Hand-over after the visit to the online hobby brand.

They want a palm-sized first-person-view racing quadcopter for people learning to race, 10,000 a year. Learners crash every day. At present one broken part sends the whole aircraft back, and couriers snap whatever sticks out. The owner must be able to repair this one at the kitchen table with one small screwdriver and no soldering iron.

Targets:
- 121 mm between opposite motors, which is its racing class.
- At most 200 x 200 x 65 mm ready to fly, because it ships assembled in their carton.
- At most 85 g with battery.
- 0.13 h (7.8 minutes) of flight on a charge, drawing 18 W at most on average, at 3.7 V.
- Thrust at least 1.5 times the weight, still so when the battery is down to 3.3 V.
- Camera view that the owner can set from level to at least 10 degrees up.
- It survives a 1 m fall onto a hard floor.
- Propellers guarded where the aircraft meets walls. An add-on that encloses them fully will follow; it hangs on 1 mm pins.
- The pilot can tell front from rear at dusk.

It flies on dry days only.

It must take parts they already stock:
- Camera with video transmitter: 18.03 deep, 16.83 wide, 16.55 mm high, 10 mm lens barrel, 3 to 5.2 V, 2 W, with a 30 mm antenna on a thin cable.
- Radio receiver: 16 x 11 mm, 2 g, three wires.
- Battery pack: 42 x 25 x 8 mm, 17 g, 660 mAh, 3.7 V, PH 2.0 plug. It swells by up to 0.8 mm with age. Owners change packs in the field without tools.

Shelf price is 79 dollars, so they need it at about 30 dollars from the factory.

The maker is a small-plastics moulder with its own circuit-board line and bench assembly. Its presses run one material at a time, and it cannot cut carbon fibre.

---

**Weight, walls and falls**

I design for 77.8 g, which is 0.76 N, so each rotor carries 19.5 g in hover. Flight loads are small. Leaning on a wall at full throttle gives about 1.4 N. A 1 m fall brings 0.0778 x 9.81 x 1 = 0.76 J, and that sizes the structure.

**Four propellers around a camera**

The motors stand 81 mm apart lengthwise and 90 mm across, which gives the 121 mm diagonal. A square of 85.6 mm would give it too, but would bring the propellers about 1.5 mm closer to the nose on each side, where the camera sits.

The propellers are 65 mm. Neighbouring tips clear by 16 and 25 mm, and the discs pass about 5 mm from the nose. A 75 mm propeller would lift more for its power, but would leave 6 mm between tips and almost nothing beside the nose.

Brushless motors would be stronger and last longer, but each needs a three-phase driver. At 30 dollars I take 8520 brushed coreless motors, each switched by one transistor with one diode. The propeller is pressed straight onto the 1 mm shaft, so there are no gears to strip.

I estimate 1.17 mN m at 14,900 rpm in hover, against a steady rating of 1.2. With 0.86 mN m per ampere and 0.11 A of friction, that is 1.5 A and about 3.6 W a motor. The torque is only 3% under the rating, and 2 g more weight would take it there, so the motor's heat in racing has to be measured and, if too high, a stronger motor chosen. At full throttle and 3.7 V, I expect 2.1 mN m, 2.5 A and 35 g of thrust. Stall is 3.7 / 0.75 = 4.9 A. Two bronze bushes in the motor carry the shaft.

**A plate that bends before it breaks**

The airframe is one flat plate with an eye at the end of each arm. A moulded airframe loses: plastic is about a tenth as stiff as glass-epoxy, so its arms would need to be 3.4 mm thick and would weigh a fifth more. Carbon is ruled out by the maker. Woven glass-epoxy (FR4), 1.6 mm thick, runs on its board line without a mould. The blanks lie so that the weave follows the arms.

An arm is 5.5 mm wide, so its section modulus is 5.5 x 1.6² / 6 = 2.35 mm³. At full throttle, 0.34 N on a 39 mm lever gives under 6 MPa. At 25 N the stress is about 400 MPa, near the material's limit. The arm has then bent 12 mm and stored 0.15 J.

**Rubber between motor and gyro**

A rigid cup would pass the motor's shake to the gyro, and the maker's presses cannot line one with rubber. Each motor sits in a moulded TPE holder that buttons into the plate's eye and reaches down to the floor as a landing foot. The feet hold the battery cage 11.4 mm off the floor, nearly as far as an arm can bend. Its 8.3 mm bore grips the 8.5 mm can, so a motor pushes out by hand.

**Guarding the outside only**

A full ring would weigh more and close the middle of the aircraft. I guard the outer half of each disc and leave holes for the add-on's pins. The rim runs 5.3 mm outside the blade tips at its closest. Polycarbonate suits a piece that is hit often.

Two small catches and one screw hold each guard. It comes off downward past the motor's foot and leaves the leads in place. Guard and holder are symmetric about the arm, so one mould of each serves all four corners.

**A camera that tilts and a pack that slides**

The camera snaps into an ABS cradle on two shoulder screws. Wave washers hold its angle by friction. Camera and cradle weigh about 5.5 g, with their centre of mass within 10 mm of the pivot, so at full thrust, 1.8 times the weight, the washers must hold about 1 N mm. The plate stops the cradle at 0 degrees and the canopy at 15. A fixed wedge would be cheaper, but could not be set.

The pack slides in from the tail, under the plate, into an ABS cage 25.6 mm wide and 9.1 mm high. A swollen pack is 8.8 mm, and such a moulding varies by about 0.15 mm, so some cages of 8.9 mm would pinch it. A foam pad in the roof presses on it. A strap would be lighter, but is one more thing to lose in a field.

**A canopy with one screw**

The canopy is ABS with a 1 mm wall. A hook at its nose curls through a slot in the plate, and one countersunk screw holds the tail. The head must be flush: a 1.4 mm pan head would stand 0.2 mm below the cage's roof and catch a swollen pack that slides along it. The antenna leans back to 31 degrees above level. Upright from the same hood it would stand 74 mm above the floor.

**Power and wires**

The motors can pull the cell down to 2.5 V, and the camera needs 3 V. A step-up converter therefore feeds camera, receiver and lights at 5 V. The controller sits 3 mm above the plate, with the receiver on foam above it.

Motor leads run under the arms inside cloth tape, then through a channel between guard and plate. Every motor has a plug. The camera's lead has a plug at each end and slack for the tilt. Blue lights sit under the front arms and green ones under the rear.

**Making and mending it**

At 10,000 a year the plastic pieces are injection moulded, which asks for draft and for undercuts that few slides can reach. The foam pads are die cut.

Assembly starts with holders and motors in the plate. Cage and tray then clamp the plate from both sides, and the controller screws down into posts that rise from the cage. Receiver, plugs, tape and lights follow, then camera, canopy, guards, propellers and pack. All eleven screws are 1.7 mm with a cross recess.

A guard costs its owner one screw. For a motor, the owner removes propeller and guard, pulls the plug and unwinds one tape. A broken plate means a full strip-down.

**Check against the note**

- **Motor distance:** met, 121 mm.
- **Size:** met, about 172 x 181 x 64 mm over guards and antenna, against 200 x 200 x 65 mm.
- **Mass:** not shown yet. The 77.8 g leave 7.2 g of the 85 g for wires, controller components, stronger plugs and the catch, which have to be weighed.
- **Power:** likely missed, and to be tested. Four motors at 3.6 W and about 3.2 W for the 5 V supply make 17.6 W in hover, before diode losses. The diodes carry 1.5 A for 30% of the time at some 0.4 V, which adds 0.7 W and breaks the 18 W limit; racing draws more still. A second transistor in place of each diode, and fewer grams, must bring it down.
- **Flight time:** to be tested. The pack holds 0.66 x 3.7 = 2.44 Wh. At 18 W that is 0.136 h, with almost no reserve. The 0.13 h take 96% of the charge, more than a pack should give daily, so the draw must fall or the brand be asked for a larger pack.
- **Thrust:** to be tested. The estimate is 140 g, or 1.8 times the weight. At 3.3 V the propellers slow to about 18,400 rpm, which leaves 118 g, or barely more than 1.5 times. That is 1.5 times 78.7 g, which leaves 0.9 g for loose wires, the components on the controller, stronger plugs and a catch for the pack; what they weigh beyond that must be saved elsewhere.
- **Camera:** range met, 0 to 15 degrees where 10 are asked. The washers' grip is to be tested.
- **1 m fall:** missed tail first, where nothing solid holds the pack. Otherwise to be tested, and my main doubt. One arm stores 0.15 J of the 0.76 J. In a flat landing on feet 8.2 mm shorter, the cage would meet the floor after 3.2 mm, when the four arms have stored only 0.04 J. On these feet the arms bend 11.4 mm and store about 0.54 J. The feet themselves stop the motors, propellers and guards, 29 g with 0.28 J, which leaves 0.48 J for the arms: enough, with little to spare, since another 6 g in the middle would use it up. A fall on one foot loads a single arm far harder, so a drop test must show whether the plate needs wider arms, at a cost in grams.
- **Guards:** met on the outer side; the inner half of each disc stays open. The add-on's fit is to be tested.
- **Front and rear at dusk:** to be tested.
- **Home repair:** met, with no soldering. The light board comes off with the tape when a motor is changed, and the four lights share one plug, so they are replaced as a set.
- **Stocked parts:** missed for the pack's plug, which is overloaded, and met for the rest; all have their places and plugs, and the pack changes without tools. A fully swollen pack has 0.3 mm to spare in height, about twice what the moulding may vary.
- **Cost:** not costed. Brushed motors, a plate from the board line and shared moulds serve it, but the whole must be priced against 30 dollars before release.

Two more dangers remain. The battery plug is rated at 2 A and carries about 11 A in bursts; the motor plugs are rated at 1 A and carry 1.5 A in hover. A full pack, at 4.2 V, raises full throttle to about 3 A a motor, or 13 A in all with the 5 V supply. Hot contacts can burn, so the battery needs a plug pair rated for at least 13 A, which the brand must accept on its packs, and each motor one rated for at least 3 A that still passes through its holder. Which one does, and how four of them fit on the crowded controller, has to be worked out. Only the foam's grip and its own lead keep the pack from sliding out in a tail-first crash, so the cage needs a catch behind it that a finger opens. Its spring, and its way past the pack's lead, have to be worked out. The model that follows has neither the stronger plugs nor the catch yet, and all hold up its release.

design.py (build123d, millimetres) builds the pieces and their assembly, and ends with product, the parts list, where each made piece names the folder of its shop programs. Its other words: bodies: what moves as one, the first standing still; joins: how the copies of a body hold; joints: a tree, each at 0 in the pose drawn; holds_by: the pair that keeps a setting, or hand, or load; stops: copies that meet at the end of a range; cables: drawn only; order: each copy with the way it comes from, and how far; show: about six seconds of the product at work; comes_out: pulls right out; in_place: wound, tied or threaded where it sits; yearly: how many are made in a year; spec: the ratings, loads, sizes and flows of such a product; turn: leaves its place by turning; drives: what moves each axis; balances: it walks, flies, swims or balances. Part 1 of 2:

FILE: design.py
"""Brushed FPV quadcopter, 121 mm between opposite motors. The nose points to -x."""
import collections
import functools
import math

from build123d import *


# Layout
MOTOR_X, MOTOR_Y = 40.5, 45
ARM_LENGTH = math.hypot(MOTOR_X, MOTOR_Y)
CORNERS = {"front left": (-1, -1), "front right": (-1, 1), "rear right": (1, 1), "rear left": (1, -1)}
BLADE_ANGLES = (89, 87, 92, 90)  # each propeller against its arm
SIDES = (-1, 1)
DRAFT, LEAST_DRAFT = 1, 0.7

# Tapping screws, 1.7 x 8 unless named
SCREW_D, SCREW_LENGTH, SCREW_HEAD_D, SCREW_HEAD_H = 1.7, 8, 3.2, 1.4
PILOT_D, CLEAR_D, BOSS_D = 1.35, 1.9, 3.6
STACK_SCREW_LENGTH = 5  # ends above the cage's roof
SUNK_HEAD_D, COUNTERSINK_D = 3.2, 3.4  # the tail screw lies flush over the battery
STACK_SCREWS = [(-8.5, 0), (12, 0)]  # controller, tray and frame to the cage
FRONT_SCREWS = [(-19.2, side * 12.6) for side in SIDES]  # cage and frame to the tray
TAIL_SCREW = (26, 0)  # frame to the canopy
GUARD_SCREW = 8.8  # outboard of the motor

# Frame
FRAME_Z, FRAME_T = 14.9, 1.6
DECK_Z = FRAME_Z + FRAME_T
SUNK_Z = FRAME_Z + (COUNTERSINK_D - SUNK_HEAD_D) / 2
NOSE_X = -33.1
FRAME_HALF = [(NOSE_X, 7.7), (-30.5, 10.4), (-17, 16.3), (15, 16.3), (27.5, 6), (28.8, 1.5)]
ARM_W, ARM_BLEND, FRAME_EDGE_R = 5.5, 3, 1.5
EYE_D, EYE_FLAT = 10.4, 8
EYE_HALF = [(-10.2, ARM_W / 2), (-4.3, EYE_FLAT), (4.3, EYE_FLAT), (11, 1.2)]
FRAME_WINDOWS = [(-19.8, 13, 12), (1.8, 12.6, 18)]  # x, length, width
WINDOW_R = 2
SPIGOT_HOLE_D = 3.8  # for the cage's posts
HOOK_WEB, HOOK_SLOT = 1.5, (7.4, 2.2)  # a closed slot behind the nose, for the canopy's hook

# Motor: 8520 coreless, through-shaft
MOTOR_D, MOTOR_L, MOTOR_Z = 8.5, 20, 4.3
SHAFT_D, SHAFT_OUT = 1, 5.5
CAN_WALL, VENT_D, VENT_R = 0.4, 0.9, 2.9
TUBE_D, TUBE_Z, BUSH_D, BUSH_L, BUSH_PLAY = 2.6, 5.5, 2, 2, 0.04
MAGNET_D, MAGNET_L = 6.2, 12
CUP_D, CUP_BORE, CUP_Z, CUP_L = 7.4, 6.6, 3.8, 14.5
CAP_FLOOR, CAP_H, CAP_BORE, COMMUTATOR_D, BRUSH_T = 1, 3.2, 6.4, 1.8, 0.2

# Motor holder
HOLDER_BORE, HOLDER_D, HOLDER_FOOT_D, HOLDER_VENT_D = 8.3, 10.6, 11, 7
HOLDER_FLANGE_D, HOLDER_FLANGE_T, HOLDER_BEAD_D, HOLDER_TOP, HOLDER_LEAD_IN = 14.4, 1.3, 12.4, 19.2, 0.4
HOLDER_WINDOW_AT, HOLDER_WINDOW_W, HOLDER_WINDOW_Z = 2.7, 1.8, (2.4, 6.6)
HOLDER_NOTCH_W, HOLDER_NOTCH_H = 1.8, 3.4  # for the leads
HOLDER_FOOT_Z = -8.2  # the floor, 11.4 below the battery cage, so that the arms can bend in a fall

# Propeller: 65 mm, two blades
PROP_D, PROP_PITCH = 65, 38
PROP_RIB_W, PROP_RIB_H = 0.15, 0.03  # three ribs in the bore grip the shaft
PROP_Z, PROP_HUB_D, PROP_STEM_D, PROP_HUB_H, PROP_BLADE_Z = 25, 4.4, 3.7, 8.2, 5.3
BLADE_ROWS = [(1.2, 3, 1.3), (4.5, 6.6, 1), (8.5, 8.2, 0.9), (12.5, 8.7, 0.8), (16.5, 8.5, 0.7),
              (20.5, 7.9, 0.6), (24.5, 7, 0.55), (28.5, 5.8, 0.5), (PROP_D / 2 - 0.1, 4.4, 0.4)]  # radius, chord, thickness
BLADE_ROOT_ANGLE, BLADE_EDGES = 24, (0.2, 0.3)
BLADE_CAMBER, BLADE_CREST, BLADE_AXIS = 0.05, 0.6, 0.56  # shares of the chord

# Guard
RIM_Z, RIM_REACH, RIM_BOW, RIM_CORNER, RIM_W, RIM_H, RIM_TIP = 32, 38.6, 84, 7, 1.6, 2.2, 1
SPOKE_ANGLES = (-45, 0, 45)
SPOKE_W, SPOKE_H, SPOKE_KNEE_H, SPOKE_END_H = 1.7, 2.6, 3.4, 1.3
SPOKE_FLARE, SPOKE_FLARE_L = (1.4, 0.5), 6  # wider and deeper at the hub
SPOKE_BLEND, SPOKE_BLEND_L = 1.4, 2.4  # wider at the rim
SPOKE_ROOT, KNEE_SHARE, KNEE_Z, KNEE_R = (9, 14.9), 0.925, 21.6, 3.5
MIDDLE_SPOKE_ROOT = (9, 13.8)  # passes under the frame's tip
GUSSET_W, GUSSET_Z, GUSSET_TIP = 2.4, 10.8, (16, 14.9)  # from the screw's boss to the middle spoke's underside
HUB_R, HUB_BORE, HUB_FLOOR, HUB_PLAY = 11.5, 13.6, 1.4, 0.1
HUB_HALF = [(-10, 3.6), (-4.8, 12), (5.2, 12), (10.9, 2)]
CHEEK_L, CHEEK_TOP, SKIRT_Z, SKIRT_L = 10.6, 17.9, 9.3, (8.6, 14)
CHEEK_BLEND, CHEEK_SAG, SKIRT_R = 2.2, 0.4, 1
CATCH_L, CATCH_REACH, CATCH_PLAY, CATCH_SLOT_AT, CATCH_SLOT_L, CATCH_SLOT_W = 4, 0.3, 0.1, 9.7, 5.4, 1.1
CATCH_LAND = 0.2  # the ramp above it rises at 20 degrees
CHANNEL_W, CHANNEL_DEPTH, CHANNEL_END, CHANNEL_FLOOR = 2.2, 0.9, -8, 1.2  # for the motor's leads
LUG_HOLE_D, LUG_HOLE_AT, LUG_HOLE_Z, LUG_HOLE_FLOOR = 1, 9.55, 10.8, 3.7  # take the optional full guards
GUARD_BOSS_Z, NOSE_ROOM, NOSE_ROOM_R = 8, (5.8, 6.4), 0.6

# Canopy
CANOPY_WALL, CANOPY_FULLNESS = 1, 2.5
CANOPY_ROWS = [(-36, 7.2, 31, 33.2), (-30, 9.9, 31, 36.5), (-24, 12, 30.2, 38.7), (-18, 13.2, 29.3, 39.7),
               (-12, 13.6, 28.8, 39.7), (-6, 13.4, 28.9, 39), (0, 12.8, 29, 37.7), (6, 11.9, 29, 36),
               (12, 10.8, 28.7, 34.2), (18, 9.5, 27.8, 32.2), (24, 8.1, 26.3, 30.2), (30, 6.4, 24.4, 27.9),
               (36, 4.6, 22.2, 25.3)]  # x, half width, its height, crown
BROW_Z, LIP_R = 33.3, 35
LIP_LINE = [(-48, BROW_Z), (-29, BROW_Z), (-14.5, 30.6), (14, 31.3), (46, 21.4)]
TAIL_X, TAIL_R, TAIL_W = 31, 5, 16
FACE_X, FACE_T, FACE_W, FACE_EDGE = NOSE_X, 1.8, (16.4, 17), 0.7
FACE_OUTER = [(FACE_X, DECK_Z), (-32.6, 25), (-31.3, 32), (-27.2, 40)]
FACE_INNER = [(FACE_X + FACE_T, DECK_Z), (-31, 25), (-30.1, 31.6), (-26, 39.4)]
LENS_WINDOW_W, LENS_WINDOW_Z = 10.6, (19, 35)
HOOK_W, HOOK_R, HOOK_T, HOOK_ARC = 5, 2.3, 1.25, 70  # curls round the frame's nose
HOOK_SWING = 40  # the tail is raised so far to let the hook in or out
RIDGE_W, RIDGE_H, RIDGE_X = 2.8, 0.7, (-28.5, 22)
PILLAR_AT, PILLAR_D, PILLAR_Z = (-28.5, 8.4), 2.2, 23.4
ANTENNA_AT, ANTENNA_RISE = (-2, 0, 42.3), 31  # the hood's mouth
HOOD_R, HOOD_L, HOOD_BASE_W, HOOD_DROP = 3.1, 14, 7.2, 6.6
ANTENNA_D, ANTENNA_WHIP_D, ANTENNA_IN, ANTENNA_SLEEVE, ANTENNA_OUT, ANTENNA_GRIP = 4.2, 3, 6, 10, 24, 0.3

# Camera with video transmitter, 18.03 x 16.83 x 16.55, drawn level about its pivot
PIVOT_X, PIVOT_Z, TILT = -15.3, 20.5, 15
CAMERA_L, CAMERA_W, CAMERA_H = 18.03, 16.83, 16.55
LENS_X, LENS_Z, LENS_D, LENS_L, NECK_D, NECK_L, LENS_BASE = -17, 5.2, 10, 5, 8, 3, 10
GLASS_D, LENS_BASE_R = 4, 0.3
CAMERA_BOARDS, CAMERA_BOARD_T = (10.5, 13.6), 0.8  # behind the lens's face
CAMERA_BACK = LENS_X + CAMERA_BOARDS[1] + CAMERA_BOARD_T
SHIELD_W, SHIELD_AT = 8, (1.5, 7.7)  # the transmitter's can
CAMERA_SOCKET_AT, COAX_AT = (-5.6, 8.5), (6.8, 5)  # on the transmitter's back

# Camera cradle
CRADLE_FLOOR, CRADLE_FRONT, CRADLE_REAR = 1.2, -15.2, -2.2
CRADLE_Z = DECK_Z - PIVOT_Z
CRADLE_W, CRADLE_PLAY, RAIL_T, RAIL_H = 21.4, 0.1, 2, (3.2, 5)
TRUNNION_IN = 3.5
SHOULDER_D, PIVOT_HOLE_D, PIVOT_HEAD_D = 2.4, 2.55, 3.5  # the pivot screws go home on their shoulders, which run in the ears
WASHER_D, WASHER_BORE, WASHER_T = 4, 2.5, 0.4  # wave washer, 0.15 thick and 0.75 high when free
CLIP_X, CLIP_T, CLIP_WALL, CLIP_GRIP, CLIP_MOUTH, CLIP_RISE = -10.5, 2.7, 1.2, 0.2, 7.3, 2.4
CLIP_STEM_W, CLIP_BEAM_X, CLIP_BEAM_H = 5.6, -12.5, 0.6  # the beam carries clip and latches
LATCH_X, LATCH_W, LATCH_T, LATCH_REACH, LATCH_RISE, LATCH_PLAY = -7.7, 2.1, 1.7, 0.7, 1.7, 0.1  # over the lens's square base
LATCH_Z, LATCH_WINDOW_W = LENS_Z + LENS_BASE / 2 + LATCH_PLAY, 3

# Board tray
TRAY_T, BOARD_Z = 1.2, 19.5
TRAY_HALF = [(-15.5, 12), (-12.9, 12), (-12.9, 8.5), (-4, 8.5), (-1.5, 13), (1.5, 13), (4, 8.5), (17, 8.5)]
TRAY_WINDOW = (1.8, 11, 9)
TRAY_POST_D, REST_D = 5.7, 1.6
RESTS = [(x, side * y) for x, y in ((0, 11.9), (15.5, 7.4)) for side in SIDES]
EAR_T, EAR_R, EAR_LEAD_IN, FRONT_BOSS_TOP = 1.5, 2.3, 0.5, 22
SHOULDER_L = CRADLE_PLAY + EAR_T + WASHER_T
SADDLE_Y, SADDLE_T, SADDLE_L, SADDLE_TOP, SADDLE_PLAY = 7.3, 1.4, 3.9, 19.4, 0.1

# Battery: 1S 660 mAh 25C pouch of size 802540 with its protection board, and its cage
BATTERY_L, BATTERY_W, BATTERY_H, BATTERY_X, BATTERY_Z = 42, 25, 8, -16, 4.6
BATTERY_LEAD_AT, SLEEVE_D, SLEEVE_L = (-7.6, 3.4), 1.9, 6
CAGE_T, LEG_W, LEG_T, LEG_X, FOOT_REACH, FOOT_T, FOOT_EDGE = 1.2, 6.2, 2.1, (-8.7, 12.4), 3.4, 1.4, 0.9
ROOF_Z = FRAME_Z - CAGE_T  # flat, and 1.1 over a new cell, which swells by 0.8 at most
BAY_W, BAY_R, BAY_LEAD_IN = BATTERY_W + 0.6, 0.8, 0.6
CAGE_W = BAY_W + 2 * LEG_T
CAGE_HALF = [(-21.2, 14.4), (-17, CAGE_W / 2), (16.2, CAGE_W / 2), (21, 8)]
BEAM_X, BEAM_Z, BEAM_BLEND = -16, 12.4, 1
ROOF_RAMP = (1.8, 0.8)  # at the tail
CAGE_STOP_W, CAGE_STOP_T, CAGE_STOP_Z = 13, 1.5, 8
POST_TOP, POCKET_PLAY, SEAT_Z = BOARD_Z - 0.2, 0.2, ROOF_Z + 0.15

# Foam pads: length, width, thickness
BATTERY_PAD, RECEIVER_PAD, BAROMETER_FOAM = (9.4, 14.8, 3), (8, 7, 3), (5, 5, 3)
BATTERY_PAD_X, RECEIVER_PAD_X, BAROMETER_AT, PAD_CORNER = FRAME_WINDOWS[1][0], 4.2, (-3.4, 3.4), 1

# Flight controller
BOARD_T, BOARD_HOLE_D = 1, 2
BOARD_TOP = BOARD_Z + BOARD_T
BOARD_HALF = [(-12, 13.3), (3, 13.3), (22, 9)]
BOARD_TAPER = math.degrees(math.atan2(BOARD_HALF[1][1] - BOARD_HALF[2][1], BOARD_HALF[2][0] - BOARD_HALF[1][0]))
BATTERY_PADS = [(19, 2.8), (19, 5.8)]  # plus and minus

# Sockets and plugs: Molex PicoBlade and the smaller JST SH, which takes no motor's plug
Series = collections.namedtuple("Series", "pitch end length height wall tab inside outside")
PICOBLADE = Series(1.25, 1.5, 4.2, 3.4, 0.6, (1.4, 2.2, 1.9), 3.2, 1.5)
SH = Series(1, 1.5, 4.25, 2.9, 0.5, (0.3, 1.4, 1.9), 3, 2)
SH_SOCKETS = ("lights", "spare", "transmitter")
# The mouth's place on the controller, and its turn from facing -y
SOCKETS = {"front left": (0, -12.6, 0), "front right": (0, 12.6, 180),
           "rear right": (8.8, 11.2, 180 - BOARD_TAPER), "rear left": (8.8, -11.2, BOARD_TAPER),
           "camera": (-10.6, -8.6, -90), "receiver": (21.3, -4.5, 90),
           "lights": (-7.9, 12.6, 180), "spare": (15.4, 9.7, 180 - BOARD_TAPER)}

# Battery connector: JST PH, 2.0 pitch; the plug is a PHR-2, 5.8 x 4.5 x 6.85, with its polarising rib
POWER_AT, POWER_TURN, POWER_DIP, POWER_PITCH = (35.4, -3.4, 20.8), -60, 6, 2
POWER_SHROUD, POWER_TAIL = (6, 5.9, 4.5), (3.6, 4.4, 2.8)
POWER_NOSE, POWER_GRIP, POWER_RIB_W = (4.85, 4.7, 3.3), (2, 5.8, 4.5), 1
POWER_WINDOW = (1.2, 0.8)  # for the plug's friction lugs

# Receiver
RECEIVER_L, RECEIVER_W, RECEIVER_T, RECEIVER_X = 16, 11, 0.8, 2
RECEIVER_Z = BOARD_TOP + RECEIVER_PAD[2]

# Arm tape and light boards, along the arm from the motor
TAPE_U, TAPE_T, TAPE_BELLY = (-33.5, -16), 0.25, 0.8
LIGHT_L, LIGHT_W, LIGHT_T, LIGHT_U = 8, 5, 0.8, -19
LIGHT_Z = FRAME_Z - TAPE_BELLY - TAPE_T
LIGHT_LEAD_X, LIGHT_PAD_PITCH, LEAD_Z = -2.7, 2, FRAME_Z - TAPE_BELLY / 2

UP = (Align.CENTER, Align.CENTER, Align.MIN)


def mirrored(half):
    """A closed outline, anticlockwise, from its +y half listed toward +x."""
    return [(x, -y) for x, y in half] + half[::-1]


def oval(points):
    """A smooth closed section through twelve points, in two halves."""
    ways = [(points[(k + 1) % 12] - points[k - 1]) * 0.52 for k in (0, 6)]
    halves = [(points[:7], ways), ([*points[6:], points[0]], ways[::-1])]
    return Wire([Edge.make_spline(half, ends, parameters=list(range(7)), scale=False) for half, ends in halves])


def arm(corner):
    """The motor's axis at z = 0, with +x outward along its arm."""
    sx, sy = CORNERS[corner]
    return Pos(sx * MOTOR_X, sy * MOTOR_Y) * Rot(0, 0, math.degrees(math.atan2(sy * MOTOR_Y, sx * MOTOR_X)))


def light_place(corner):
    return arm(corner) * Pos(LIGHT_U, 0, LIGHT_Z) * Rot(180, 0, 0)


def series(name):
    return SH if name in SH_SOCKETS else PICOBLADE


def socket_place(name):
    if name == "transmitter":
        return CAMERA * Location(Plane((CAMERA_BACK, *CAMERA_SOCKET_AT), x_dir=(0, -1, 0), z_dir=(1, 0, 0)))
    x, y, turn = SOCKETS[name]
    return Pos(x, y, BOARD_TOP) * Rot(0, 0, turn)


ARMS = [arm(corner) for corner in CORNERS]
CAMERA = Pos(PIVOT_X, 0, PIVOT_Z) * Rot(0, TILT, 0)
ANTENNA = Pos(ANTENNA_AT) * Rot(0, 90 - ANTENNA_RISE, 0)
POWER = Pos(POWER_AT) * Rot(0, 0, POWER_TURN) * Rot(0, POWER_DIP, 0)
STAND = Pos(0, 0, -HOLDER_FOOT_Z)  # lifts all that is drawn, so that the feet stand on the floor at 0


@functools.cache
def eye_outline():
    """An arm from the frame's centre, with the eye round its motor."""
    with BuildSketch() as eye:
        Polygon(*mirrored([(-ARM_LENGTH, ARM_W / 2), *EYE_HALF]), align=None)
        fillet([v for v in eye.vertices() if v.X > EYE_HALF[0][0] + 1], FRAME_EDGE_R)
        fillet([v for v in eye.vertices() if abs(v.X - EYE_HALF[0][0]) < 0.01], ARM_BLEND)
    return eye.sketch


def frame_outline():
    with BuildSketch() as outline:
        Polygon(*mirrored(FRAME_HALF), align=None)
        with Locations(*ARMS):
            add(eye_outline())
        fillet([v for v in outline.vertices() if FRAME_HALF[1][1] + 1 < abs(v.Y) < MOTOR_Y / 2], ARM_BLEND)
        fillet([v for v in outline.vertices() if abs(v.Y) < FRAME_HALF[1][1] + 0.1], FRAME_EDGE_R)
    return outline.sketch


def make_frame():
    with BuildPart() as frame:
        with BuildSketch():
            add(frame_outline())
            with Locations(*ARMS):
                Circle(EYE_D / 2, mode=Mode.SUBTRACT)
                with Locations((GUARD_SCREW, 0)):
                    Circle(CLEAR_D / 2, mode=Mode.SUBTRACT)
            with Locations((NOSE_X + HOOK_WEB + HOOK_SLOT[1] / 2, 0)):
                SlotOverall(*HOOK_SLOT, rotation=90, mode=Mode.SUBTRACT)
            with Locations(*FRONT_SCREWS, TAIL_SCREW):
                Circle(CLEAR_D / 2, mode=Mode.SUBTRACT)
            with Locations(*STACK_SCREWS):
                Circle(SPIGOT_HOLE_D / 2, mode=Mode.SUBTRACT)
            for x, length, width in FRAME_WINDOWS:
                with Locations((x, 0)):
                    RectangleRounded(length, width, WINDOW_R, mode=Mode.SUBTRACT)
        extrude(amount=FRAME_T)
        with Locations(Pos(TAIL_SCREW) * Rot(180, 0, 0)):
            CounterSinkHole(CLEAR_D / 2, COUNTERSINK_D / 2, FRAME_T, counter_sink_angle=90)
    return frame.part


def make_motor_holder():
    """A rubber grommet with a cup below it, which is also the landing foot."""
    bore, wall, foot, flange, bead = (d / 2 for d in (HOLDER_BORE, HOLDER_D, HOLDER_FOOT_D, HOLDER_FLANGE_D, HOLDER_BEAD_D))
    flange_top, lead_in = DECK_Z + HOLDER_FLANGE_T, HOLDER_LEAD_IN
    with BuildPart() as holder:
        with BuildSketch(Plane.XZ) as section:
            Polygon((HOLDER_VENT_D / 2, HOLDER_FOOT_Z), (foot, HOLDER_FOOT_Z), (foot, HOLDER_FOOT_Z + 1.2), (wall - 0.4, HOLDER_FOOT_Z + 2.6), (wall, MOTOR_Z),
                    (wall, FRAME_Z - 2.4), (bead, FRAME_Z - 0.8), (bead, FRAME_Z), (wall, FRAME_Z),
                    (wall, DECK_Z), (flange, DECK_Z), (flange, flange_top), (wall + 0.4, flange_top), (wall, HOLDER_TOP),
                    (bore + lead_in, HOLDER_TOP), (bore, HOLDER_TOP - lead_in), (bore, MOTOR_Z), (HOLDER_VENT_D / 2, MOTOR_Z), align=None)
            fillet([v for v in section.vertices() if (round(v.X, 2), round(v.Y, 2)) in ((foot, HOLDER_FOOT_Z), (flange, round(flange_top, 2)))], 0.7)
        revolve(axis=Axis.Z)
        low, high = HOLDER_WINDOW_Z
        with BuildSketch(Plane.YZ):
            with Locations(*[(side * HOLDER_WINDOW_AT, (low + high) / 2) for side in SIDES]):
                RectangleRounded(HOLDER_WINDOW_W, high - low, 0.5)
        extrude(amount=HOLDER_FOOT_D, both=True, mode=Mode.SUBTRACT)
        # The motor's plug goes down through the foot, and its leads are then laid into this notch.
        with BuildSketch(Plane.YZ):
            with Locations((0, HOLDER_FOOT_Z)):
                SlotOverall(2 * (HOLDER_NOTCH_H - HOLDER_FOOT_Z), HOLDER_NOTCH_W, rotation=90)
        extrude(amount=-HOLDER_FOOT_D, mode=Mode.SUBTRACT)
    return holder.part


def rim_outline(share=1.0):
    """The square of four bowed sides that the rim follows half way round."""
    with BuildSketch() as outline:
        for k, centre in enumerate(PolarLocations((RIM_BOW - RIM_REACH) * share, 4).locations):
            with Locations(centre):
                Circle(RIM_BOW * share, mode=Mode.INTERSECT if k else Mode.ADD)
        fillet([v for v in outline.vertices() if abs(abs(v.X) - abs(v.Y)) < 0.01], RIM_CORNER * share)
    return outline.sketch


def spoke_path(angle):
    """A spoke's centre line, lying in the XZ plane."""
    reach = rim_outline().bounding_box().max.X if angle == 0 else max(p.length for p in rim_outline().wire().positions([k / 400 for k in range(400)]))
    with BuildLine(Plane.XZ) as path:
        FilletPolyline(SPOKE_ROOT if angle else MIDDLE_SPOKE_ROOT, (KNEE_SHARE * reach, KNEE_Z), (reach - RIM_W / 2 + 0.1, RIM_Z), radius=KNEE_R)
    return path.wire()


def spoke(angle):
    """An oval rod that flares at the hub, deepens into a fin at its knee and blends into the rim."""
    path, count = spoke_path(angle), 24
    knee = path.length - math.hypot(RIM_Z - KNEE_Z, 3)
    sections = []
    for k in range(count + 1):
        past = k / count * path.length - knee
        depth = SPOKE_H + (SPOKE_KNEE_H - SPOKE_H) * math.exp(-(past / 3.5) ** 2) - (SPOKE_H - SPOKE_END_H) * max(past / (path.length - knee), 0) ** 1.5
        flare = math.exp(-(k / count * path.length / SPOKE_FLARE_L) ** 2)
        blend = math.exp(-((1 - k / count) * path.length / SPOKE_BLEND_L) ** 2)
        width, depth = SPOKE_W + SPOKE_FLARE[0] * flare + SPOKE_BLEND * blend, depth + SPOKE_FLARE[1] * flare
        way = path % (k / count)
        plane = Plane(path @ (k / count), x_dir=way.cross(Vector(0, 1, 0)), z_dir=way)
        sections.append(oval([plane.from_local_coords((depth / 2 * math.cos(t * math.pi / 6), width / 2 * math.sin(t * math.pi / 6))) for t in range(12)]))
    return Solid.make_loft(sections).rotate(Axis.Z, angle)


def make_guard():
    floor_z, catch_y = FRAME_Z - HUB_FLOOR, EYE_FLAT + HUB_PLAY
    hub_half = mirrored(HUB_HALF)
    with BuildPart() as guard:
        # Hub, with a cheek on each side of the frame's eye
        with BuildSketch(Plane.XY.offset(floor_z)) as hub:
            Circle(HUB_R)
            Polygon(*hub_half, align=None, mode=Mode.INTERSECT)
        extrude(amount=DECK_Z - floor_z)
        with BuildPart() as cheeks:
            with BuildSketch(Plane.XZ):
                with BuildLine():
                    Polyline((HUB_R - CHEEK_BLEND, CHEEK_TOP), (0, CHEEK_TOP), (0, DECK_Z), (HUB_R, DECK_Z))
                    SagittaArc((HUB_R - CHEEK_BLEND, CHEEK_TOP), (HUB_R, DECK_Z), CHEEK_SAG)
                make_face()
            revolve(axis=Axis.Z)
            Box(CHEEK_L, 3 * HUB_R, 3 * CHEEK_TOP, mode=Mode.INTERSECT)
        # Skirts, with the lugs for the full guards
        with BuildPart() as skirts:
            with BuildSketch(Plane.XY.offset(floor_z)):
                add(hub.sketch_local)
                Rectangle(3 * HUB_R, 2 * catch_y, mode=Mode.SUBTRACT)
            extrude(amount=SKIRT_Z - floor_z, taper=DRAFT)
            with BuildSketch(Plane.XZ) as flank:
                Polygon(*[(side * length / 2, z) for side, length, z in ((-1, SKIRT_L[0], SKIRT_Z), (1, SKIRT_L[0], SKIRT_Z), (1, SKIRT_L[1], floor_z), (-1, SKIRT_L[1], floor_z))], align=None)
                fillet(flank.vertices().group_by(Axis.Y)[0], SKIRT_R)
            extrude(amount=HUB_R + 1, both=True, mode=Mode.INTERSECT)
            with BuildSketch(Plane.XY.offset(SKIRT_Z)):
                Rectangle(CATCH_SLOT_L + 0.2, 2 * CATCH_SLOT_AT + CATCH_SLOT_W + 0.2)
            extrude(amount=floor_z - SKIRT_Z, taper=DRAFT, mode=Mode.SUBTRACT)
            for side in SIDES:
                with BuildSketch(Plane.YZ.offset(side * LUG_HOLE_FLOOR)):
                    with Locations(*[(s * LUG_HOLE_AT, LUG_HOLE_Z) for s in SIDES]):
                        Circle(LUG_HOLE_D / 2)
                extrude(amount=side * HUB_R, mode=Mode.SUBTRACT)
        # Screw boss
        with BuildSketch(Plane.XY.offset(floor_z)):
            with Locations((GUARD_SCREW, 0)):
                Circle(BOSS_D / 2 + 0.1)
        extrude(amount=GUARD_BOSS_Z - floor_z, taper=DRAFT)
        # Gusset, which carries the middle spoke past the frame's tip
        with BuildPart() as gusset:
            with BuildSketch(Plane.XY.offset(FRAME_Z + 1)):
                Polygon(*mirrored([(GUARD_SCREW, GUSSET_W / 2 + 0.2), (GUSSET_TIP[0], SPOKE_W / 2 - 0.15)]), align=None)
            extrude(amount=GUSSET_Z - FRAME_Z - 1, taper=DRAFT)
            with BuildSketch(Plane.XZ):
                Polygon((GUARD_SCREW, GUSSET_Z), GUSSET_TIP, MIDDLE_SPOKE_ROOT, align=None)
            extrude(amount=GUSSET_W, both=True, mode=Mode.INTERSECT)
        # Rim and spokes
        with BuildSketch(Plane.XY.offset(RIM_Z), mode=Mode.PRIVATE) as half_square:
            add(rim_outline())
            split(bisect_by=Plane.YZ.offset(RIM_TIP))
        rim = Wire(half_square.sketch.edges().filter_by(GeomType.CIRCLE))
        with BuildSketch(Plane(rim @ 0, x_dir=(0, 0, 1), z_dir=rim % 0)):
            Ellipse(RIM_H / 2, RIM_W / 2)
        sweep(path=rim)
        for angle in SPOKE_ANGLES:
            add(spoke(angle))
        # Seat for the eye, open toward the arm and at the screw
        with BuildSketch(Plane.XY.offset(FRAME_Z)):
            add(eye_outline())
            offset(amount=HUB_PLAY)
            with Locations((-HUB_R, 0)):
                Rectangle(HUB_R, 10)
        extrude(amount=CHEEK_TOP - FRAME_Z, mode=Mode.SUBTRACT)
        with BuildSketch(Plane.XZ):
            with Locations((GUARD_SCREW, FRAME_Z)):
                RectangleRounded(NOSE_ROOM[0], CHEEK_TOP - FRAME_Z, NOSE_ROOM_R, align=(Align.CENTER, Align.MIN))
        extrude(amount=NOSE_ROOM[1] / 2, both=True, mode=Mode.SUBTRACT)
        with BuildSketch(Plane.XY.offset(floor_z)):
            Circle(HUB_BORE / 2)
            Rectangle(CATCH_L + 0.6, 2 * catch_y)
        extrude(amount=HUB_FLOOR, mode=Mode.SUBTRACT)
        # Channel: the leads lie between guard and frame, so that the guard comes off without them.
        with BuildSketch(Plane.XY.offset(floor_z)):
            with Locations((HUB_HALF[0][0], 0)):
                Rectangle(CHANNEL_END - HUB_HALF[0][0], CHANNEL_W + 3, align=(Align.MIN, Align.CENTER))
        extrude(amount=HUB_FLOOR - CHANNEL_DEPTH - CHANNEL_FLOOR, taper=DRAFT)
        with Locations((0, 0, FRAME_Z - CHANNEL_DEPTH)):
            Box(HUB_R, CHANNEL_W, CHANNEL_DEPTH, align=(Align.MAX, Align.CENTER, Align.MIN), mode=Mode.SUBTRACT)
        with Locations((0, 0, floor_z)):
            Box(-CHANNEL_END, CHANNEL_W, HUB_FLOOR, align=(Align.MAX, Align.CENTER, Align.MIN), mode=Mode.SUBTRACT)
        # Catches; the hub's floor bends to let them by
        with BuildSketch(Plane.YZ):
            catch_z = DECK_Z + CATCH_PLAY
            Polygon((EYE_FLAT - CATCH_REACH, catch_z), (catch_y, catch_z), (catch_y, CHEEK_TOP), (EYE_FLAT - CATCH_REACH, catch_z + CATCH_LAND), align=None)
            mirror(about=Plane.YZ)
        extrude(amount=CATCH_L / 2, both=True)
        with BuildSketch(Plane.XY.offset(floor_z)):
            with Locations(*[(0, side * CATCH_SLOT_AT) for side in SIDES]):
                SlotOverall(CATCH_SLOT_L, CATCH_SLOT_W)
        extrude(amount=CHEEK_TOP - floor_z, mode=Mode.SUBTRACT)
        with Locations((GUARD_SCREW, 0, GUARD_BOSS_Z)):
            Cylinder(PILOT_D / 2, FRAME_Z - GUARD_BOSS_Z, align=UP, mode=Mode.SUBTRACT)
    return guard.part


@functools.cache
def dome(inset=0.0):
    """The canopy's outer body, or the body that lies so far inside it."""
    sections = []
    for x, half, low, crown in CANOPY_ROWS:
        turns = [math.pi * k / 12 for k in range(13)]
        power = 2 / CANOPY_FULLNESS
        arch = [(x, (half - inset) * math.copysign(abs(math.cos(t)) ** power, math.cos(t)), low + (crown - 1.06 * inset - low) * abs(math.sin(t)) ** power) for t in turns]
        if inset:
            arch = [(x, arch[0][1], low - 1), *arch[1:-1], (x, arch[-1][1], low - 1)]
        sections.append(Wire([Edge.make_spline([Vector(p) for p in arch], parameters=list(range(13))), Edge.make_line(arch[-1], arch[0])]))
    return Solid.make_loft(sections)


def across(line, corners, half_width=20):
    """A side profile, a curve closed by straight lines, drawn out to both sides."""
    with BuildPart(mode=Mode.PRIVATE) as prism:
        with BuildSketch(Plane.XZ):
            with BuildLine():
                Spline(*line)
                Polyline(line[-1], *corners, line[0])
            make_face()
        extrude(amount=half_width, both=True)
    return prism.part


def below_lip(half_width=20):
    with BuildPart(mode=Mode.PRIVATE) as prism:
        with BuildSketch(Plane.XZ) as profile:
            Polygon((LIP_LINE[0][0], 0), (LIP_LINE[-1][0], 0), *LIP_LINE[::-1], align=None)
            fillet(profile.vertices().sort_by(Axis.X)[2:-2], LIP_R)
        extrude(amount=half_width, both=True)
    return prism.part


def ahead_of(line):
    return across(line, [(-45, line[-1][1]), (-45, line[0][1])])


def crown_at(x):
    crown = Edge.make_spline([Vector(row[0], 0, row[3]) for row in CANOPY_ROWS])
    return min(crown.positions([k / 600 for k in range(601)]), key=lambda p: abs(p.X - x)).Z


def lens_window():
    low, high = LENS_WINDOW_Z
    with BuildPart(mode=Mode.PRIVATE) as window:
        with BuildSketch(Plane.YZ.offset(FACE_X - 1)):
            with Locations((0, (low + high) / 2)):
                SlotOverall(high - low, LENS_WINDOW_W, rotation=90)
        extrude(amount=6, taper=DRAFT)
    return window.part


def hood_room():
    """The hood's inside, open downward ahead of its mouth."""
    bore, (x, _, z) = (ANTENNA_D - ANTENNA_GRIP) / 2, ANTENNA_AT
    with BuildPart(mode=Mode.PRIVATE) as room:
        with BuildSketch(Plane(ANTENNA)):
            Circle(bore)
            Polygon((0, -bore), (10, -bore - 0.2), (10, bore + 0.2), (0, bore), align=None)
        extrude(amount=-HOOD_L - 0.5)
        with BuildSketch(Plane.XZ):
            Polygon((x, z), (x + 0.4, z - 20), (x + 10, z - 20), (x + 10, z), align=None)
        extrude(amount=2 * bore, both=True, mode=Mode.SUBTRACT)
    return room.part


def make_canopy():
    with BuildPart() as canopy:
        add(dome())
        add(ahead_of(FACE_OUTER), mode=Mode.SUBTRACT)
        fillet(canopy.faces().sort_by(Axis.X)[0].edges().sort_by(Axis.Z)[-1], FACE_EDGE)
        # Ridge along the crown, fading out at both ends
        stations = [RIDGE_X[0] + (RIDGE_X[1] - RIDGE_X[0]) * k / 10 for k in range(11)]
        heights = [-0.25, *[RIDGE_H] * 8, RIDGE_H / 2, -0.25]
        add(across([(x, crown_at(x) + h) for x, h in zip(stations, heights)], [(RIDGE_X[1], 29), (RIDGE_X[0], 33)], RIDGE_W / 2))
        # Antenna hood
        with BuildSketch(Plane(ANTENNA)) as hood:
            Polygon((-HOOD_R - 0.2, -RIDGE_W / 2 - 0.2), (-1.2, -HOOD_R), (HOOD_DROP, -HOOD_BASE_W / 2), (HOOD_DROP, HOOD_BASE_W / 2), (-1.2, HOOD_R), (-HOOD_R - 0.2, RIDGE_W / 2 + 0.2), align=None)
            fillet([v for v in hood.vertices() if v.X < 0], 1.2)
        extrude(amount=-HOOD_L)
        # Hollow, open at the flanks and rounded at the tail
        add(below_lip(), mode=Mode.SUBTRACT)
        add(dome(CANOPY_WALL) - ahead_of(FACE_INNER), mode=Mode.SUBTRACT)
        with BuildSketch() as plan:
            Polygon(*mirrored([(-45, 16), (TAIL_X - 12, 16), (TAIL_X, TAIL_W / 2 - 4)]), align=None)
            fillet(plan.vertices().group_by(Axis.X)[-1], TAIL_R)
        extrude(amount=50, mode=Mode.INTERSECT)
        # Face, hanging from the lip down to the frame
        with BuildPart() as face:
            with BuildSketch(Plane.YZ.offset(FACE_X - 1)):
                Polygon((-FACE_W[0] / 2, DECK_Z), (FACE_W[0] / 2, DECK_Z), (FACE_W[1] / 2, BROW_Z + 0.15), (-FACE_W[1] / 2, BROW_Z + 0.15), align=None)
            extrude(amount=8)
            add(ahead_of(FACE_OUTER), mode=Mode.SUBTRACT)
            fillet(face.faces().sort_by(Axis.X)[0].edges().sort_by(Axis.Z)[1:3], FACE_EDGE)
            add(ahead_of(FACE_INNER), mode=Mode.INTERSECT)
        # Pillars, which stop the camera cradle when it is tilted up
        with BuildSketch(Plane.XY.offset(PILLAR_Z)):
            with Locations(*[(PILLAR_AT[0], side * PILLAR_AT[1]) for side in SIDES]):
                Circle(PILLAR_D / 2)
        add(extrude(amount=BROW_Z + 2 - PILLAR_Z, taper=-DRAFT, mode=Mode.PRIVATE) & (dome(CANOPY_WALL / 2) + below_lip().moved(Pos(0, 0, 0.2))))
        # Sill behind the window's foot, which carries the hook
        with BuildSketch(Plane.XY.offset(DECK_Z)):
            with Locations((FACE_X + FACE_T / 2, 0)):
                Rectangle(HOOK_R + HOOK_T - FACE_T / 2, HOOK_W, align=(Align.MIN, Align.CENTER))
        extrude(amount=LENS_WINDOW_Z[0] + 1 - DECK_Z, taper=-DRAFT)
        add(lens_window(), mode=Mode.SUBTRACT)
        # Hook: an arc about the face's foot, through the frame's slot; no push along the frame frees it.
        with BuildSketch(Plane.XZ):
            with BuildLine() as arc:
                CenterArc((FACE_X, DECK_Z), HOOK_R + HOOK_T / 2, 0, -HOOK_ARC)
            SlotArc(arc.wire(), HOOK_T)
        extrude(amount=HOOK_W / 2, both=True)
        # Tail post for the screw
        with BuildSketch(Plane.XY.offset(DECK_Z)):
            with Locations(TAIL_SCREW):
                Circle(BOSS_D / 2 - 0.1)
        add(extrude(amount=15, taper=-LEAST_DRAFT, mode=Mode.PRIVATE) - (Pos(TAIL_SCREW[0], 0, crown_at(TAIL_SCREW[0]) - 0.55) * Rot(0, 20, 0) * Box(10, 10, 10, align=UP, mode=Mode.PRIVATE)))
        with Locations((*TAIL_SCREW, DECK_Z)):
            Cylinder(PILOT_D / 2, SCREW_LENGTH - FRAME_T + 1, align=UP, mode=Mode.SUBTRACT)
        # Seat for the antenna: an arch over it and a lip under it at the mouth
        with BuildSketch(Plane(ANTENNA)):
            Circle((ANTENNA_D - ANTENNA_GRIP) / 2)
        extrude(amount=-HOOD_L / 2, mode=Mode.SUBTRACT)
        add(hood_room(), mode=Mode.SUBTRACT)
    return canopy.part


def latch_window(side):
    """The room under one latch's barb, open through the cradle's floor."""
    lean = (LATCH_Z - CRADLE_Z) * math.tan(math.radians(LEAST_DRAFT))
    with BuildPart(mode=Mode.PRIVATE) as room:
        with BuildSketch(Plane.XY.offset(CRADLE_Z)):
            with Locations((LATCH_X, side * (LENS_BASE / 2 + LATCH_PLAY + lean - LATCH_WINDOW_W / 2))):
                Rectangle(LATCH_W + 0.3, LATCH_WINDOW_W)
        extrude(amount=LATCH_Z - CRADLE_Z, taper=LEAST_DRAFT)
    return room.part


def make_camera_cradle():
    floor_top, half = CRADLE_Z + CRADLE_FLOOR, CRADLE_W / 2
    # The rails' tips lie flat under the pillars when the cradle is tilted up.
    tip = [(CAMERA.inverse() * Pos(x, 0, PILLAR_Z)).position for x in (PILLAR_AT[0] - 1.4, PILLAR_AT[0] + 1.6)]
    with BuildPart() as cradle:
        with BuildSketch(Plane.XY.offset(CRADLE_Z)):
            with Locations((CRADLE_REAR, 0)):
                Rectangle(CRADLE_REAR - CLIP_BEAM_X, CRADLE_W - 1, align=(Align.MAX, Align.CENTER))
        extrude(amount=CRADLE_FLOOR)
        with BuildSketch(Plane.XY.offset(floor_top)):
            with Locations((CLIP_BEAM_X, 0)):
                Rectangle(LATCH_X + LATCH_W / 2 + 0.05 - CLIP_BEAM_X, CRADLE_W - 1, align=(Align.MIN, Align.CENTER))
        extrude(amount=CLIP_BEAM_H, taper=DRAFT)
        # Rails
        with BuildPart() as rails:
            with BuildSketch(Plane.XZ):
                Polygon((CRADLE_FRONT, CRADLE_Z), (CRADLE_REAR, CRADLE_Z), (CRADLE_REAR + 0.1, 0), (CRADLE_REAR, 1.2), (-5, CRADLE_Z + RAIL_H[1]),
                        (-9.5, CRADLE_Z + RAIL_H[0]), (tip[1].X, tip[1].Z), (tip[0].X, tip[0].Z), align=None)
            extrude(amount=half, both=True)
            with BuildSketch(Plane.XY.offset(CRADLE_Z)):
                with Locations(*[(-8, side * (half - RAIL_T / 2 - 0.1)) for side in SIDES]):
                    Rectangle(20, RAIL_T)
            extrude(amount=8, taper=DRAFT, mode=Mode.INTERSECT)
        # Trunnions for the pivot screws
        for side in SIDES:
            with BuildSketch(Plane.XZ.offset(side * half)):
                Circle(BOSS_D / 2)
            extrude(amount=side * (TRUNNION_IN - half))
            with BuildSketch(Plane.XZ.offset(side * (half - 0.3))):
                with Locations((-1.5, 0)):
                    Rectangle(3, 2.4)
            extrude(amount=-side * (RAIL_T - 0.4))
            with BuildSketch(Plane.XZ.offset(side * half)):
                Circle(PILOT_D / 2)
            extrude(amount=side * (TRUNNION_IN - half), mode=Mode.SUBTRACT)
        # Latches, whose square barbs keep the camera down when it is tilted by its lens
        for side in SIDES:
            inner, tip_y = LENS_BASE / 2 + LATCH_PLAY, LENS_BASE / 2 - LATCH_REACH
            with BuildPart() as latch:
                with BuildSketch(Plane.XY.offset(floor_top)):
                    with Locations((LATCH_X, side * (inner + (LATCH_T + 0.2 - 2) / 2))):
                        Rectangle(LATCH_W, LATCH_T + 0.2 + 2)
                extrude(amount=LATCH_Z + LATCH_RISE - floor_top, taper=LEAST_DRAFT)
                with BuildSketch(Plane.YZ):
                    Polygon(*[(side * y, z) for y, z in ((inner, floor_top), (half, floor_top), (half, LATCH_Z + LATCH_RISE), (inner + 0.1, LATCH_Z + LATCH_RISE),
                                                         (tip_y, LATCH_Z + 0.3), (tip_y, LATCH_Z), (inner, LATCH_Z))][::side], align=None)
                extrude(amount=CRADLE_FRONT, mode=Mode.INTERSECT)
            add(latch_window(side), mode=Mode.SUBTRACT)
        # Clip that snaps round the lens's neck and squeezes it
        bore, middle, top = (NECK_D - CLIP_GRIP) / 2, LENS_Z - CLIP_GRIP / 2, LENS_Z + CLIP_RISE
        throat = middle + math.sqrt(bore ** 2 - (CLIP_MOUTH / 2) ** 2)
        with BuildSketch(Plane.YZ.offset(CLIP_X)) as clip:
            with Locations((0, middle)):
                Circle(bore + CLIP_WALL)
                Rectangle(CLIP_STEM_W, middle - floor_top, align=(Align.CENTER, Align.MAX))
                fillet([v for v in clip.vertices() if floor_top + 1 < v.Y < middle - 1], 1)
                Circle(bore, mode=Mode.SUBTRACT)
            Polygon((-CLIP_MOUTH / 2, throat), (CLIP_MOUTH / 2, throat), (NECK_D / 2 + 0.1, top), (NECK_D, top), (NECK_D, top + bore),
                    (-NECK_D, top + bore), (-NECK_D, top), (-NECK_D / 2 - 0.1, top), align=None, mode=Mode.SUBTRACT)
        extrude(amount=CLIP_T / 2, both=True)
    return cradle.part


def make_board_tray():
    """Holds the controller clear of the frame, and carries the camera's pivot."""
    floor_top, ear_y = DECK_Z + TRAY_T, CRADLE_W / 2 + CRADLE_PLAY
    with BuildPart() as tray:
        with BuildSketch(Plane.XY.offset(DECK_Z)) as floor:
            Polygon(*mirrored(TRAY_HALF), align=None)
            fillet(floor.vertices(), 0.5)
            with Locations((TRAY_WINDOW[0], 0)):
                RectangleRounded(*TRAY_WINDOW[1:], WINDOW_R, mode=Mode.SUBTRACT)
        extrude(amount=TRAY_T)
        with BuildSketch(Plane.XY.offset(floor_top)):
            with Locations(*STACK_SCREWS):
                Circle(TRAY_POST_D / 2)
            with Locations(*RESTS):
                Circle(REST_D / 2)
        extrude(amount=BOARD_Z - floor_top, taper=DRAFT)
        with BuildSketch(Plane.XY.offset(DECK_Z)):
            with Locations(*FRONT_SCREWS):
                Circle(BOSS_D / 2)
        extrude(amount=FRONT_BOSS_TOP - DECK_Z, taper=DRAFT)
        # Saddles, in which the cradle's trunnions lie in line with the ears' holes
        with BuildPart() as saddles:
            with BuildSketch(Plane.XY.offset(DECK_Z)):
                with Locations(*[(PIVOT_X, side * SADDLE_Y) for side in SIDES]):
                    Rectangle(SADDLE_L, SADDLE_T)
            extrude(amount=SADDLE_TOP - DECK_Z, taper=DRAFT)
            with Locations((PIVOT_X, 0, PIVOT_Z)):
                Cylinder(BOSS_D / 2 + SADDLE_PLAY, CRADLE_W, rotation=(90, 0, 0), mode=Mode.SUBTRACT)
        # Ears, on which the pivot screws' wave washers press
        with BuildPart() as ears:
            with BuildSketch(Plane.XZ):
                Polygon((FRONT_SCREWS[0][0], DECK_Z), (PIVOT_X + EAR_R + 0.1, DECK_Z), (PIVOT_X + EAR_R, PIVOT_Z), (PIVOT_X, PIVOT_Z + EAR_R), (FRONT_SCREWS[0][0] + 0.1, FRONT_BOSS_TOP - 0.6), align=None)
                with Locations((PIVOT_X, PIVOT_Z)):
                    Circle(EAR_R)
                    Circle(PIVOT_HOLE_D / 2, mode=Mode.SUBTRACT)
            extrude(amount=CRADLE_W, both=True)
            with BuildSketch(Plane.XY.offset(DECK_Z)):
                with Locations(*[(PIVOT_X, side * (ear_y + EAR_T / 2)) for side in SIDES]):
                    Rectangle(12, EAR_T + 2 * (PIVOT_Z - DECK_Z) * math.tan(math.radians(LEAST_DRAFT)))
            extrude(amount=8, taper=LEAST_DRAFT, mode=Mode.INTERSECT)
            with BuildSketch(Plane.YZ.offset(PIVOT_X)):
                with Locations((0, PIVOT_Z + EAR_R)):
                    Trapezoid(2 * (ear_y + EAR_LEAD_IN), 2 * EAR_LEAD_IN, 55, rotation=180, align=(Align.CENTER, Align.MIN))
            extrude(amount=2 * EAR_R, both=True, mode=Mode.SUBTRACT)
        with BuildSketch(Plane.XY.offset(DECK_Z)):
            with Locations(*STACK_SCREWS):
                Circle(SPIGOT_HOLE_D / 2)
            with Locations(*FRONT_SCREWS):
                Circle(PILOT_D / 2)
        extrude(amount=FRONT_BOSS_TOP - DECK_Z, mode=Mode.SUBTRACT)
    return tray.part


def bay_outline(ease=0.0):
    """The battery's room across the cage, between legs, feet and roof."""
    with BuildSketch() as outline:
        with Locations((0, (BATTERY_Z + ROOF_Z) / 2)):
            RectangleRounded(BAY_W + 2 * ease, ROOF_Z - BATTERY_Z + 2 * ease, BAY_R + ease)
    return outline.sketch


def bay_end(side):
    """The bay from the front (-1) or rear (1) pair of legs outward, where it widens."""
    start, length = LEG_X[side > 0] - side * (LEG_W / 2 + BEAM_BLEND), 2 * BATTERY_W
    with BuildPart(mode=Mode.PRIVATE) as room:
        for x, ease in ((start, 0), (start + side * length, length * math.tan(math.radians(LEAST_DRAFT)))):
            with BuildSketch(Plane.YZ.offset(x)):
                add(bay_outline(ease))
        loft()
    return room.part


def cage_seat(side):
    """The step under a front screw's head, open to the front and the side."""
    with BuildPart(mode=Mode.PRIVATE) as room:
        x, y = FRONT_SCREWS[1]
        with Locations((x - BOSS_D / 2, side * (y + 0.5), SEAT_Z)):
            Box(2 * BOSS_D, BOSS_D + 1, CAGE_T, align=(Align.CENTER, Align.CENTER, Align.MAX))
    return room.part


def make_battery_cage():
    foot_z, mouth, tail = BATTERY_Z - FOOT_T, LEG_X[1] + LEG_W / 2, CAGE_HALF[-1][0]
    with BuildPart() as cage:
        with BuildSketch(Plane.XY.offset(ROOF_Z)) as roof:
            Polygon(*mirrored(CAGE_HALF), align=None)
            fillet(roof.vertices(), 1)
        extrude(amount=CAGE_T)
        # On each side a beam with two legs, whose feet turn in under the battery
        with BuildPart():
            with BuildSketch(Plane.XZ) as flank:
                Polygon((BEAM_X, ROOF_Z), (BEAM_X + 2, BEAM_Z), (LEG_X[1], BEAM_Z), (LEG_X[1], ROOF_Z), align=None)
                with Locations(*[(x, ROOF_Z) for x in LEG_X]):
                    Trapezoid(LEG_W + 0.2, ROOF_Z - foot_z, 90 - LEAST_DRAFT, rotation=180, align=(Align.CENTER, Align.MIN))
                fillet([v for v in flank.vertices() if abs(v.Y - BEAM_Z) < 0.01 and v.X > BEAM_X + 3], BEAM_BLEND)
            extrude(amount=CAGE_W, both=True)
            with BuildSketch(Plane.YZ) as section:
                with Locations(*[(side * (CAGE_W - LEG_T - FOOT_REACH) / 2, ROOF_Z) for side in SIDES]):
                    Trapezoid(LEG_T + FOOT_REACH, ROOF_Z - foot_z, 90 - LEAST_DRAFT, rotation=180, align=(Align.CENTER, Align.MIN))
                chamfer([v for v in section.vertices().group_by(Axis.Y)[0] if abs(v.X) > BAY_W / 2], FOOT_EDGE)
            extrude(amount=BATTERY_L, both=True, mode=Mode.INTERSECT)
        with BuildSketch(Plane.YZ):
            add(bay_outline())
        extrude(amount=BATTERY_L, both=True, mode=Mode.SUBTRACT)
        add([bay_end(side) for side in SIDES], mode=Mode.SUBTRACT)
        # Lead-in on the rear legs and feet, and a ramp at the roof's tail
        with BuildPart(mode=Mode.SUBTRACT):
            for x, ease in ((mouth - 2.5 * BAY_LEAD_IN, 0), (mouth + 0.2, BAY_LEAD_IN + 0.1)):
                with BuildSketch(Plane.YZ.offset(x)):
                    with Locations((0, BATTERY_Z - ease)):
                        RectangleRounded(BAY_W + 2 * ease, ROOF_Z - BATTERY_Z + ease, BAY_R, align=(Align.CENTER, Align.MIN))
            loft()
        with BuildSketch(Plane.XZ):
            Polygon((tail - ROOF_RAMP[0], ROOF_Z), (tail, ROOF_Z), (tail, ROOF_Z + ROOF_RAMP[1]), align=None)
        extrude(amount=CAGE_W, both=True, mode=Mode.SUBTRACT)
        # Stop for the battery's nose
        with BuildSketch(Plane.XY.offset(CAGE_STOP_Z)):
            with Locations((BATTERY_X - 0.09, 0)):
                Rectangle(CAGE_STOP_T, CAGE_STOP_W, align=(Align.MAX, Align.CENTER))
        extrude(amount=FRAME_Z - CAGE_T / 2 - CAGE_STOP_Z, taper=-LEAST_DRAFT)
        # Pocket for the pad, which rises into the frame's window
        x, length, width = FRAME_WINDOWS[1]
        with BuildSketch(Plane.XY.offset(FRAME_Z)):
            with Locations((x, 0)):
                RectangleRounded(length - 2 * POCKET_PLAY, width - 2 * POCKET_PLAY, WINDOW_R)
        extrude(amount=CAGE_T, taper=DRAFT)
        with BuildSketch(Plane.XY.offset(ROOF_Z)):
            with Locations((x, 0)):
                RectangleRounded(BATTERY_PAD[0] + 2 * POCKET_PLAY, BATTERY_PAD[1] + 2 * POCKET_PLAY, PAD_CORNER)
        extrude(amount=CAGE_T, taper=DRAFT, mode=Mode.SUBTRACT)
        # Posts, which locate frame and tray; the stack screws end inside them, above the roof.
        with Locations(*[(x, y, FRAME_Z) for x, y in STACK_SCREWS]):
            Cone(BOSS_D / 2, BOSS_D / 2 - 0.06, POST_TOP - FRAME_Z, align=UP)
        chamfer(cage.edges().group_by(Axis.Z)[-1], 0.3)
        with Locations(*[(x, y, FRAME_Z) for x, y in STACK_SCREWS]):
            Cylinder(PILOT_D / 2, POST_TOP - FRAME_Z, align=UP, mode=Mode.SUBTRACT)
        # Level seats for the front screws
        add([cage_seat(side) for side in SIDES], mode=Mode.SUBTRACT)
        with Locations(*[(x, y, ROOF_Z) for x, y in FRONT_SCREWS]):
            Cylinder(CLEAR_D / 2, CAGE_T, align=UP, mode=Mode.SUBTRACT)
    return cage.part


def pad(length, width, thickness):
    with BuildPart() as foam:
        with BuildSketch():
            RectangleRounded(length, width, PAD_CORNER)
        extrude(amount=thickness)
    return foam.part


def make_battery_pad():
    return pad(*BATTERY_PAD)


def make_receiver_pad():
    return pad(*RECEIVER_PAD)


def make_barometer_foam():
    return pad(*BAROMETER_FOAM)


def make_flight_controller():
    with BuildPart() as board:
        with BuildSketch():
            Polygon(*mirrored(BOARD_HALF), align=None)
            with Locations(*STACK_SCREWS):
                Circle(BOARD_HOLE_D / 2, mode=Mode.SUBTRACT)
        extrude(amount=BOARD_T)
    return board.part


def make_light_board():
    with BuildPart() as board:
        Box(LIGHT_L, LIGHT_W, LIGHT_T, align=UP)
    return board.part

# Bought pieces

def turned(*points):
    """A body of revolution about z from its (radius, height) outline."""
    with BuildPart() as body:
        with BuildSketch(Plane.XZ):
            Polygon(*points, align=None)
        revolve(axis=Axis.Z)
    return body.part


def ring(outer, inner, z, length):
    return turned((inner / 2, z), (outer / 2, z), (outer / 2, z + length), (inner / 2, z + length))


def make_motor_can():
    """The steel shell, with the tube that carries the magnet and the bushes."""
    with BuildPart() as can:
        Cylinder(MOTOR_D / 2, MOTOR_L, align=UP)
        fillet(can.edges().sort_by(Axis.Z)[-1], 0.6)
        Cylinder(MOTOR_D / 2 - CAN_WALL, MOTOR_L - CAN_WALL - 0.2, align=UP, mode=Mode.SUBTRACT)
        with Locations((0, 0, TUBE_Z)):
            Cylinder(TUBE_D / 2, MOTOR_L - TUBE_Z, align=UP)
        Cylinder(BUSH_D / 2, MOTOR_L, align=UP, mode=Mode.SUBTRACT)
        with Locations((0, 0, MOTOR_L)), PolarLocations(VENT_R, 4, start_angle=45):
            Cylinder(VENT_D / 2, 2, mode=Mode.SUBTRACT)
    return can.part


def make_motor_magnet():
    return ring(MAGNET_D, TUBE_D, TUBE_Z, MAGNET_L)


def make_motor_bush():
    return ring(BUSH_D, SHAFT_D + BUSH_PLAY, 0, BUSH_L)


def motor_end_cap(hand):
    """Takes the shaft's end thrust and carries the two brushes, which trail: hand 1 turns anticlockwise, and -1 clockwise."""
    with BuildPart() as cap:
        Cylinder(MOTOR_D / 2 - CAN_WALL, CAP_H, align=UP)
        with Locations((0, 0, CAP_FLOOR)):
            Cylinder(CAP_BORE / 2, CAP_H, align=UP, mode=Mode.SUBTRACT)
        with Locations(*[(hand * side * 1.3, side * (COMMUTATOR_D + BRUSH_T) / 2, CAP_FLOOR + 0.6) for side in SIDES]):
            Box(4, BRUSH_T, 1, align=UP)
    return cap.part


def make_motor_shaft():
    """The shaft with its commutator and the winding's hub."""
    shaft, top = SHAFT_D / 2, MOTOR_L + SHAFT_OUT
    return turned((0, CAP_FLOOR), (shaft, CAP_FLOOR), (shaft, CAP_FLOOR + 0.3), (COMMUTATOR_D / 2, CAP_FLOOR + 0.3), (COMMUTATOR_D / 2, CUP_Z),
                  (CUP_BORE / 2, CUP_Z), (CUP_BORE / 2, CUP_Z + 1), (shaft + 0.3, CUP_Z + 1), (shaft + 0.3, TUBE_Z - 0.1), (shaft, TUBE_Z - 0.1),
                  (shaft, top - 0.2), (shaft - 0.2, top), (0, top))


def make_motor_winding():
    return ring(CUP_D, CUP_BORE, CUP_Z, CUP_L)


def propeller(hand):
    """hand 1 lifts when it turns anticlockwise, seen from above, and -1 clockwise."""
    sections = []
    for radius, chord, thickness in BLADE_ROWS:
        pitch = math.radians(min(math.degrees(math.atan2(PROP_PITCH, 2 * math.pi * radius)), BLADE_ROOT_ANGLE))
        ahead, up = Vector(0, hand * math.cos(pitch), math.sin(pitch)), Vector(0, -hand * math.sin(pitch), math.cos(pitch))
        trailing = Vector(radius, 0, PROP_BLADE_Z) - ahead * chord * BLADE_AXIS
        back, face = ([trailing + up * side * BLADE_EDGES[0] / 2, trailing + ahead * chord * BLADE_CREST + up * (BLADE_CAMBER * chord + side * thickness / 2),
                       trailing + ahead * chord + up * side * BLADE_EDGES[1] / 2] for side in SIDES)
        skins = [Edge.make_spline(skin, parameters=[0, BLADE_CREST, 1]) for skin in (back, face)]
        sections.append(Wire([skins[0], Edge.make_line(back[-1], face[-1]), skins[1], Edge.make_line(face[0], back[0])]))
    with BuildPart() as prop:
        with BuildSketch(Plane.XZ) as hub:
            Polygon((0, 0), (PROP_STEM_D / 2, 0), (PROP_STEM_D / 2, 2.8), (PROP_HUB_D / 2, 3.6), (PROP_HUB_D / 2, PROP_HUB_H), (0, PROP_HUB_H), align=None)
            fillet(hub.vertices().group_by(Axis.Y)[-1].sort_by(Axis.X)[-1], 1.6)
        revolve(axis=Axis.Z)
        with PolarLocations(0, 2):
            add(Solid.make_loft(sections))
        with BuildSketch():
            Circle(SHAFT_D / 2)
            with PolarLocations(SHAFT_D / 2, 3):
                Rectangle(2 * PROP_RIB_H, PROP_RIB_W, mode=Mode.SUBTRACT)
        extrude(amount=MOTOR_Z + MOTOR_L + SHAFT_OUT - PROP_Z, mode=Mode.SUBTRACT)
    return prop.part


def make_clockwise_propeller():
    return propeller(-1)


def make_anticlockwise_propeller():
    return propeller(1)


def make_camera_lens():
    with BuildPart() as lens:
        with BuildSketch(Plane.XZ.shift_origin((LENS_X, 0, LENS_Z))):
            Polygon((1, 0), (1, GLASS_D / 2), (0.3, GLASS_D / 2), (0.3, GLASS_D / 2 + 0.5), (0.8, GLASS_D / 2 + 0.7), (0.6, LENS_D / 2 - 1), (0, LENS_D / 2 - 0.8),
                    (0, LENS_D / 2 - 0.3), (0.3, LENS_D / 2), (LENS_L, LENS_D / 2), (LENS_L, NECK_D / 2), (LENS_L + NECK_L, NECK_D / 2), (LENS_L + NECK_L, 0), align=None)
        revolve(axis=Axis((0, 0, LENS_Z), (1, 0, 0)))
        with BuildSketch(Plane.YZ.offset(LENS_X + LENS_L + NECK_L)):
            with Locations((0, LENS_Z)):
                RectangleRounded(LENS_BASE, LENS_BASE, LENS_BASE_R)
        extrude(amount=CAMERA_BOARDS[0] - LENS_L - NECK_L)
    return lens.part


def make_camera_glass():
    with BuildPart() as glass:
        with BuildSketch(Plane.XZ.shift_origin((LENS_X, 0, LENS_Z))):
            with BuildLine():
                RadiusArc((0, 0), (0.5, GLASS_D / 2), 4.3)
                Polyline((0.5, GLASS_D / 2), (1, GLASS_D / 2), (1, 0), (0, 0))
            make_face()
        revolve(axis=Axis((0, 0, LENS_Z), (1, 0, 0)))
    return glass.part


def make_camera_boards():
    """The sensor board and the video transmitter behind it, joined by pin headers."""
    low = CRADLE_Z + CRADLE_FLOOR
    with BuildPart() as boards:
        for depth in CAMERA_BOARDS:
            with BuildSketch(Plane.YZ.offset(LENS_X + depth)):
                with Locations((0, low + CAMERA_H / 2)):
                    RectangleRounded(CAMERA_W, CAMERA_H, 1.5)
            extrude(amount=CAMERA_BOARD_T)
        with BuildSketch(Plane.YZ.offset(LENS_X + CAMERA_BOARDS[0])):
            with Locations(*[(side * 6, LENS_Z) for side in SIDES]):
                Rectangle(1.3, 7)
        extrude(amount=CAMERA_BOARDS[1] - CAMERA_BOARDS[0])
        with BuildSketch(Plane.YZ.offset(LENS_X + CAMERA_BOARDS[1])):
            with Locations(SHIELD_AT):
                Rectangle(SHIELD_W, SHIELD_W)
        extrude(amount=CAMERA_L - CAMERA_BOARDS[1])
        with BuildSketch(Plane.YZ.offset(LENS_X + CAMERA_BOARDS[0])):
            with Locations((0, LENS_Z)), GridLocations(CAMERA_W - 1.6, 2, 2, 3):
                Rectangle(0.8, 1.2)
        extrude(amount=-0.5)
    return boards.part
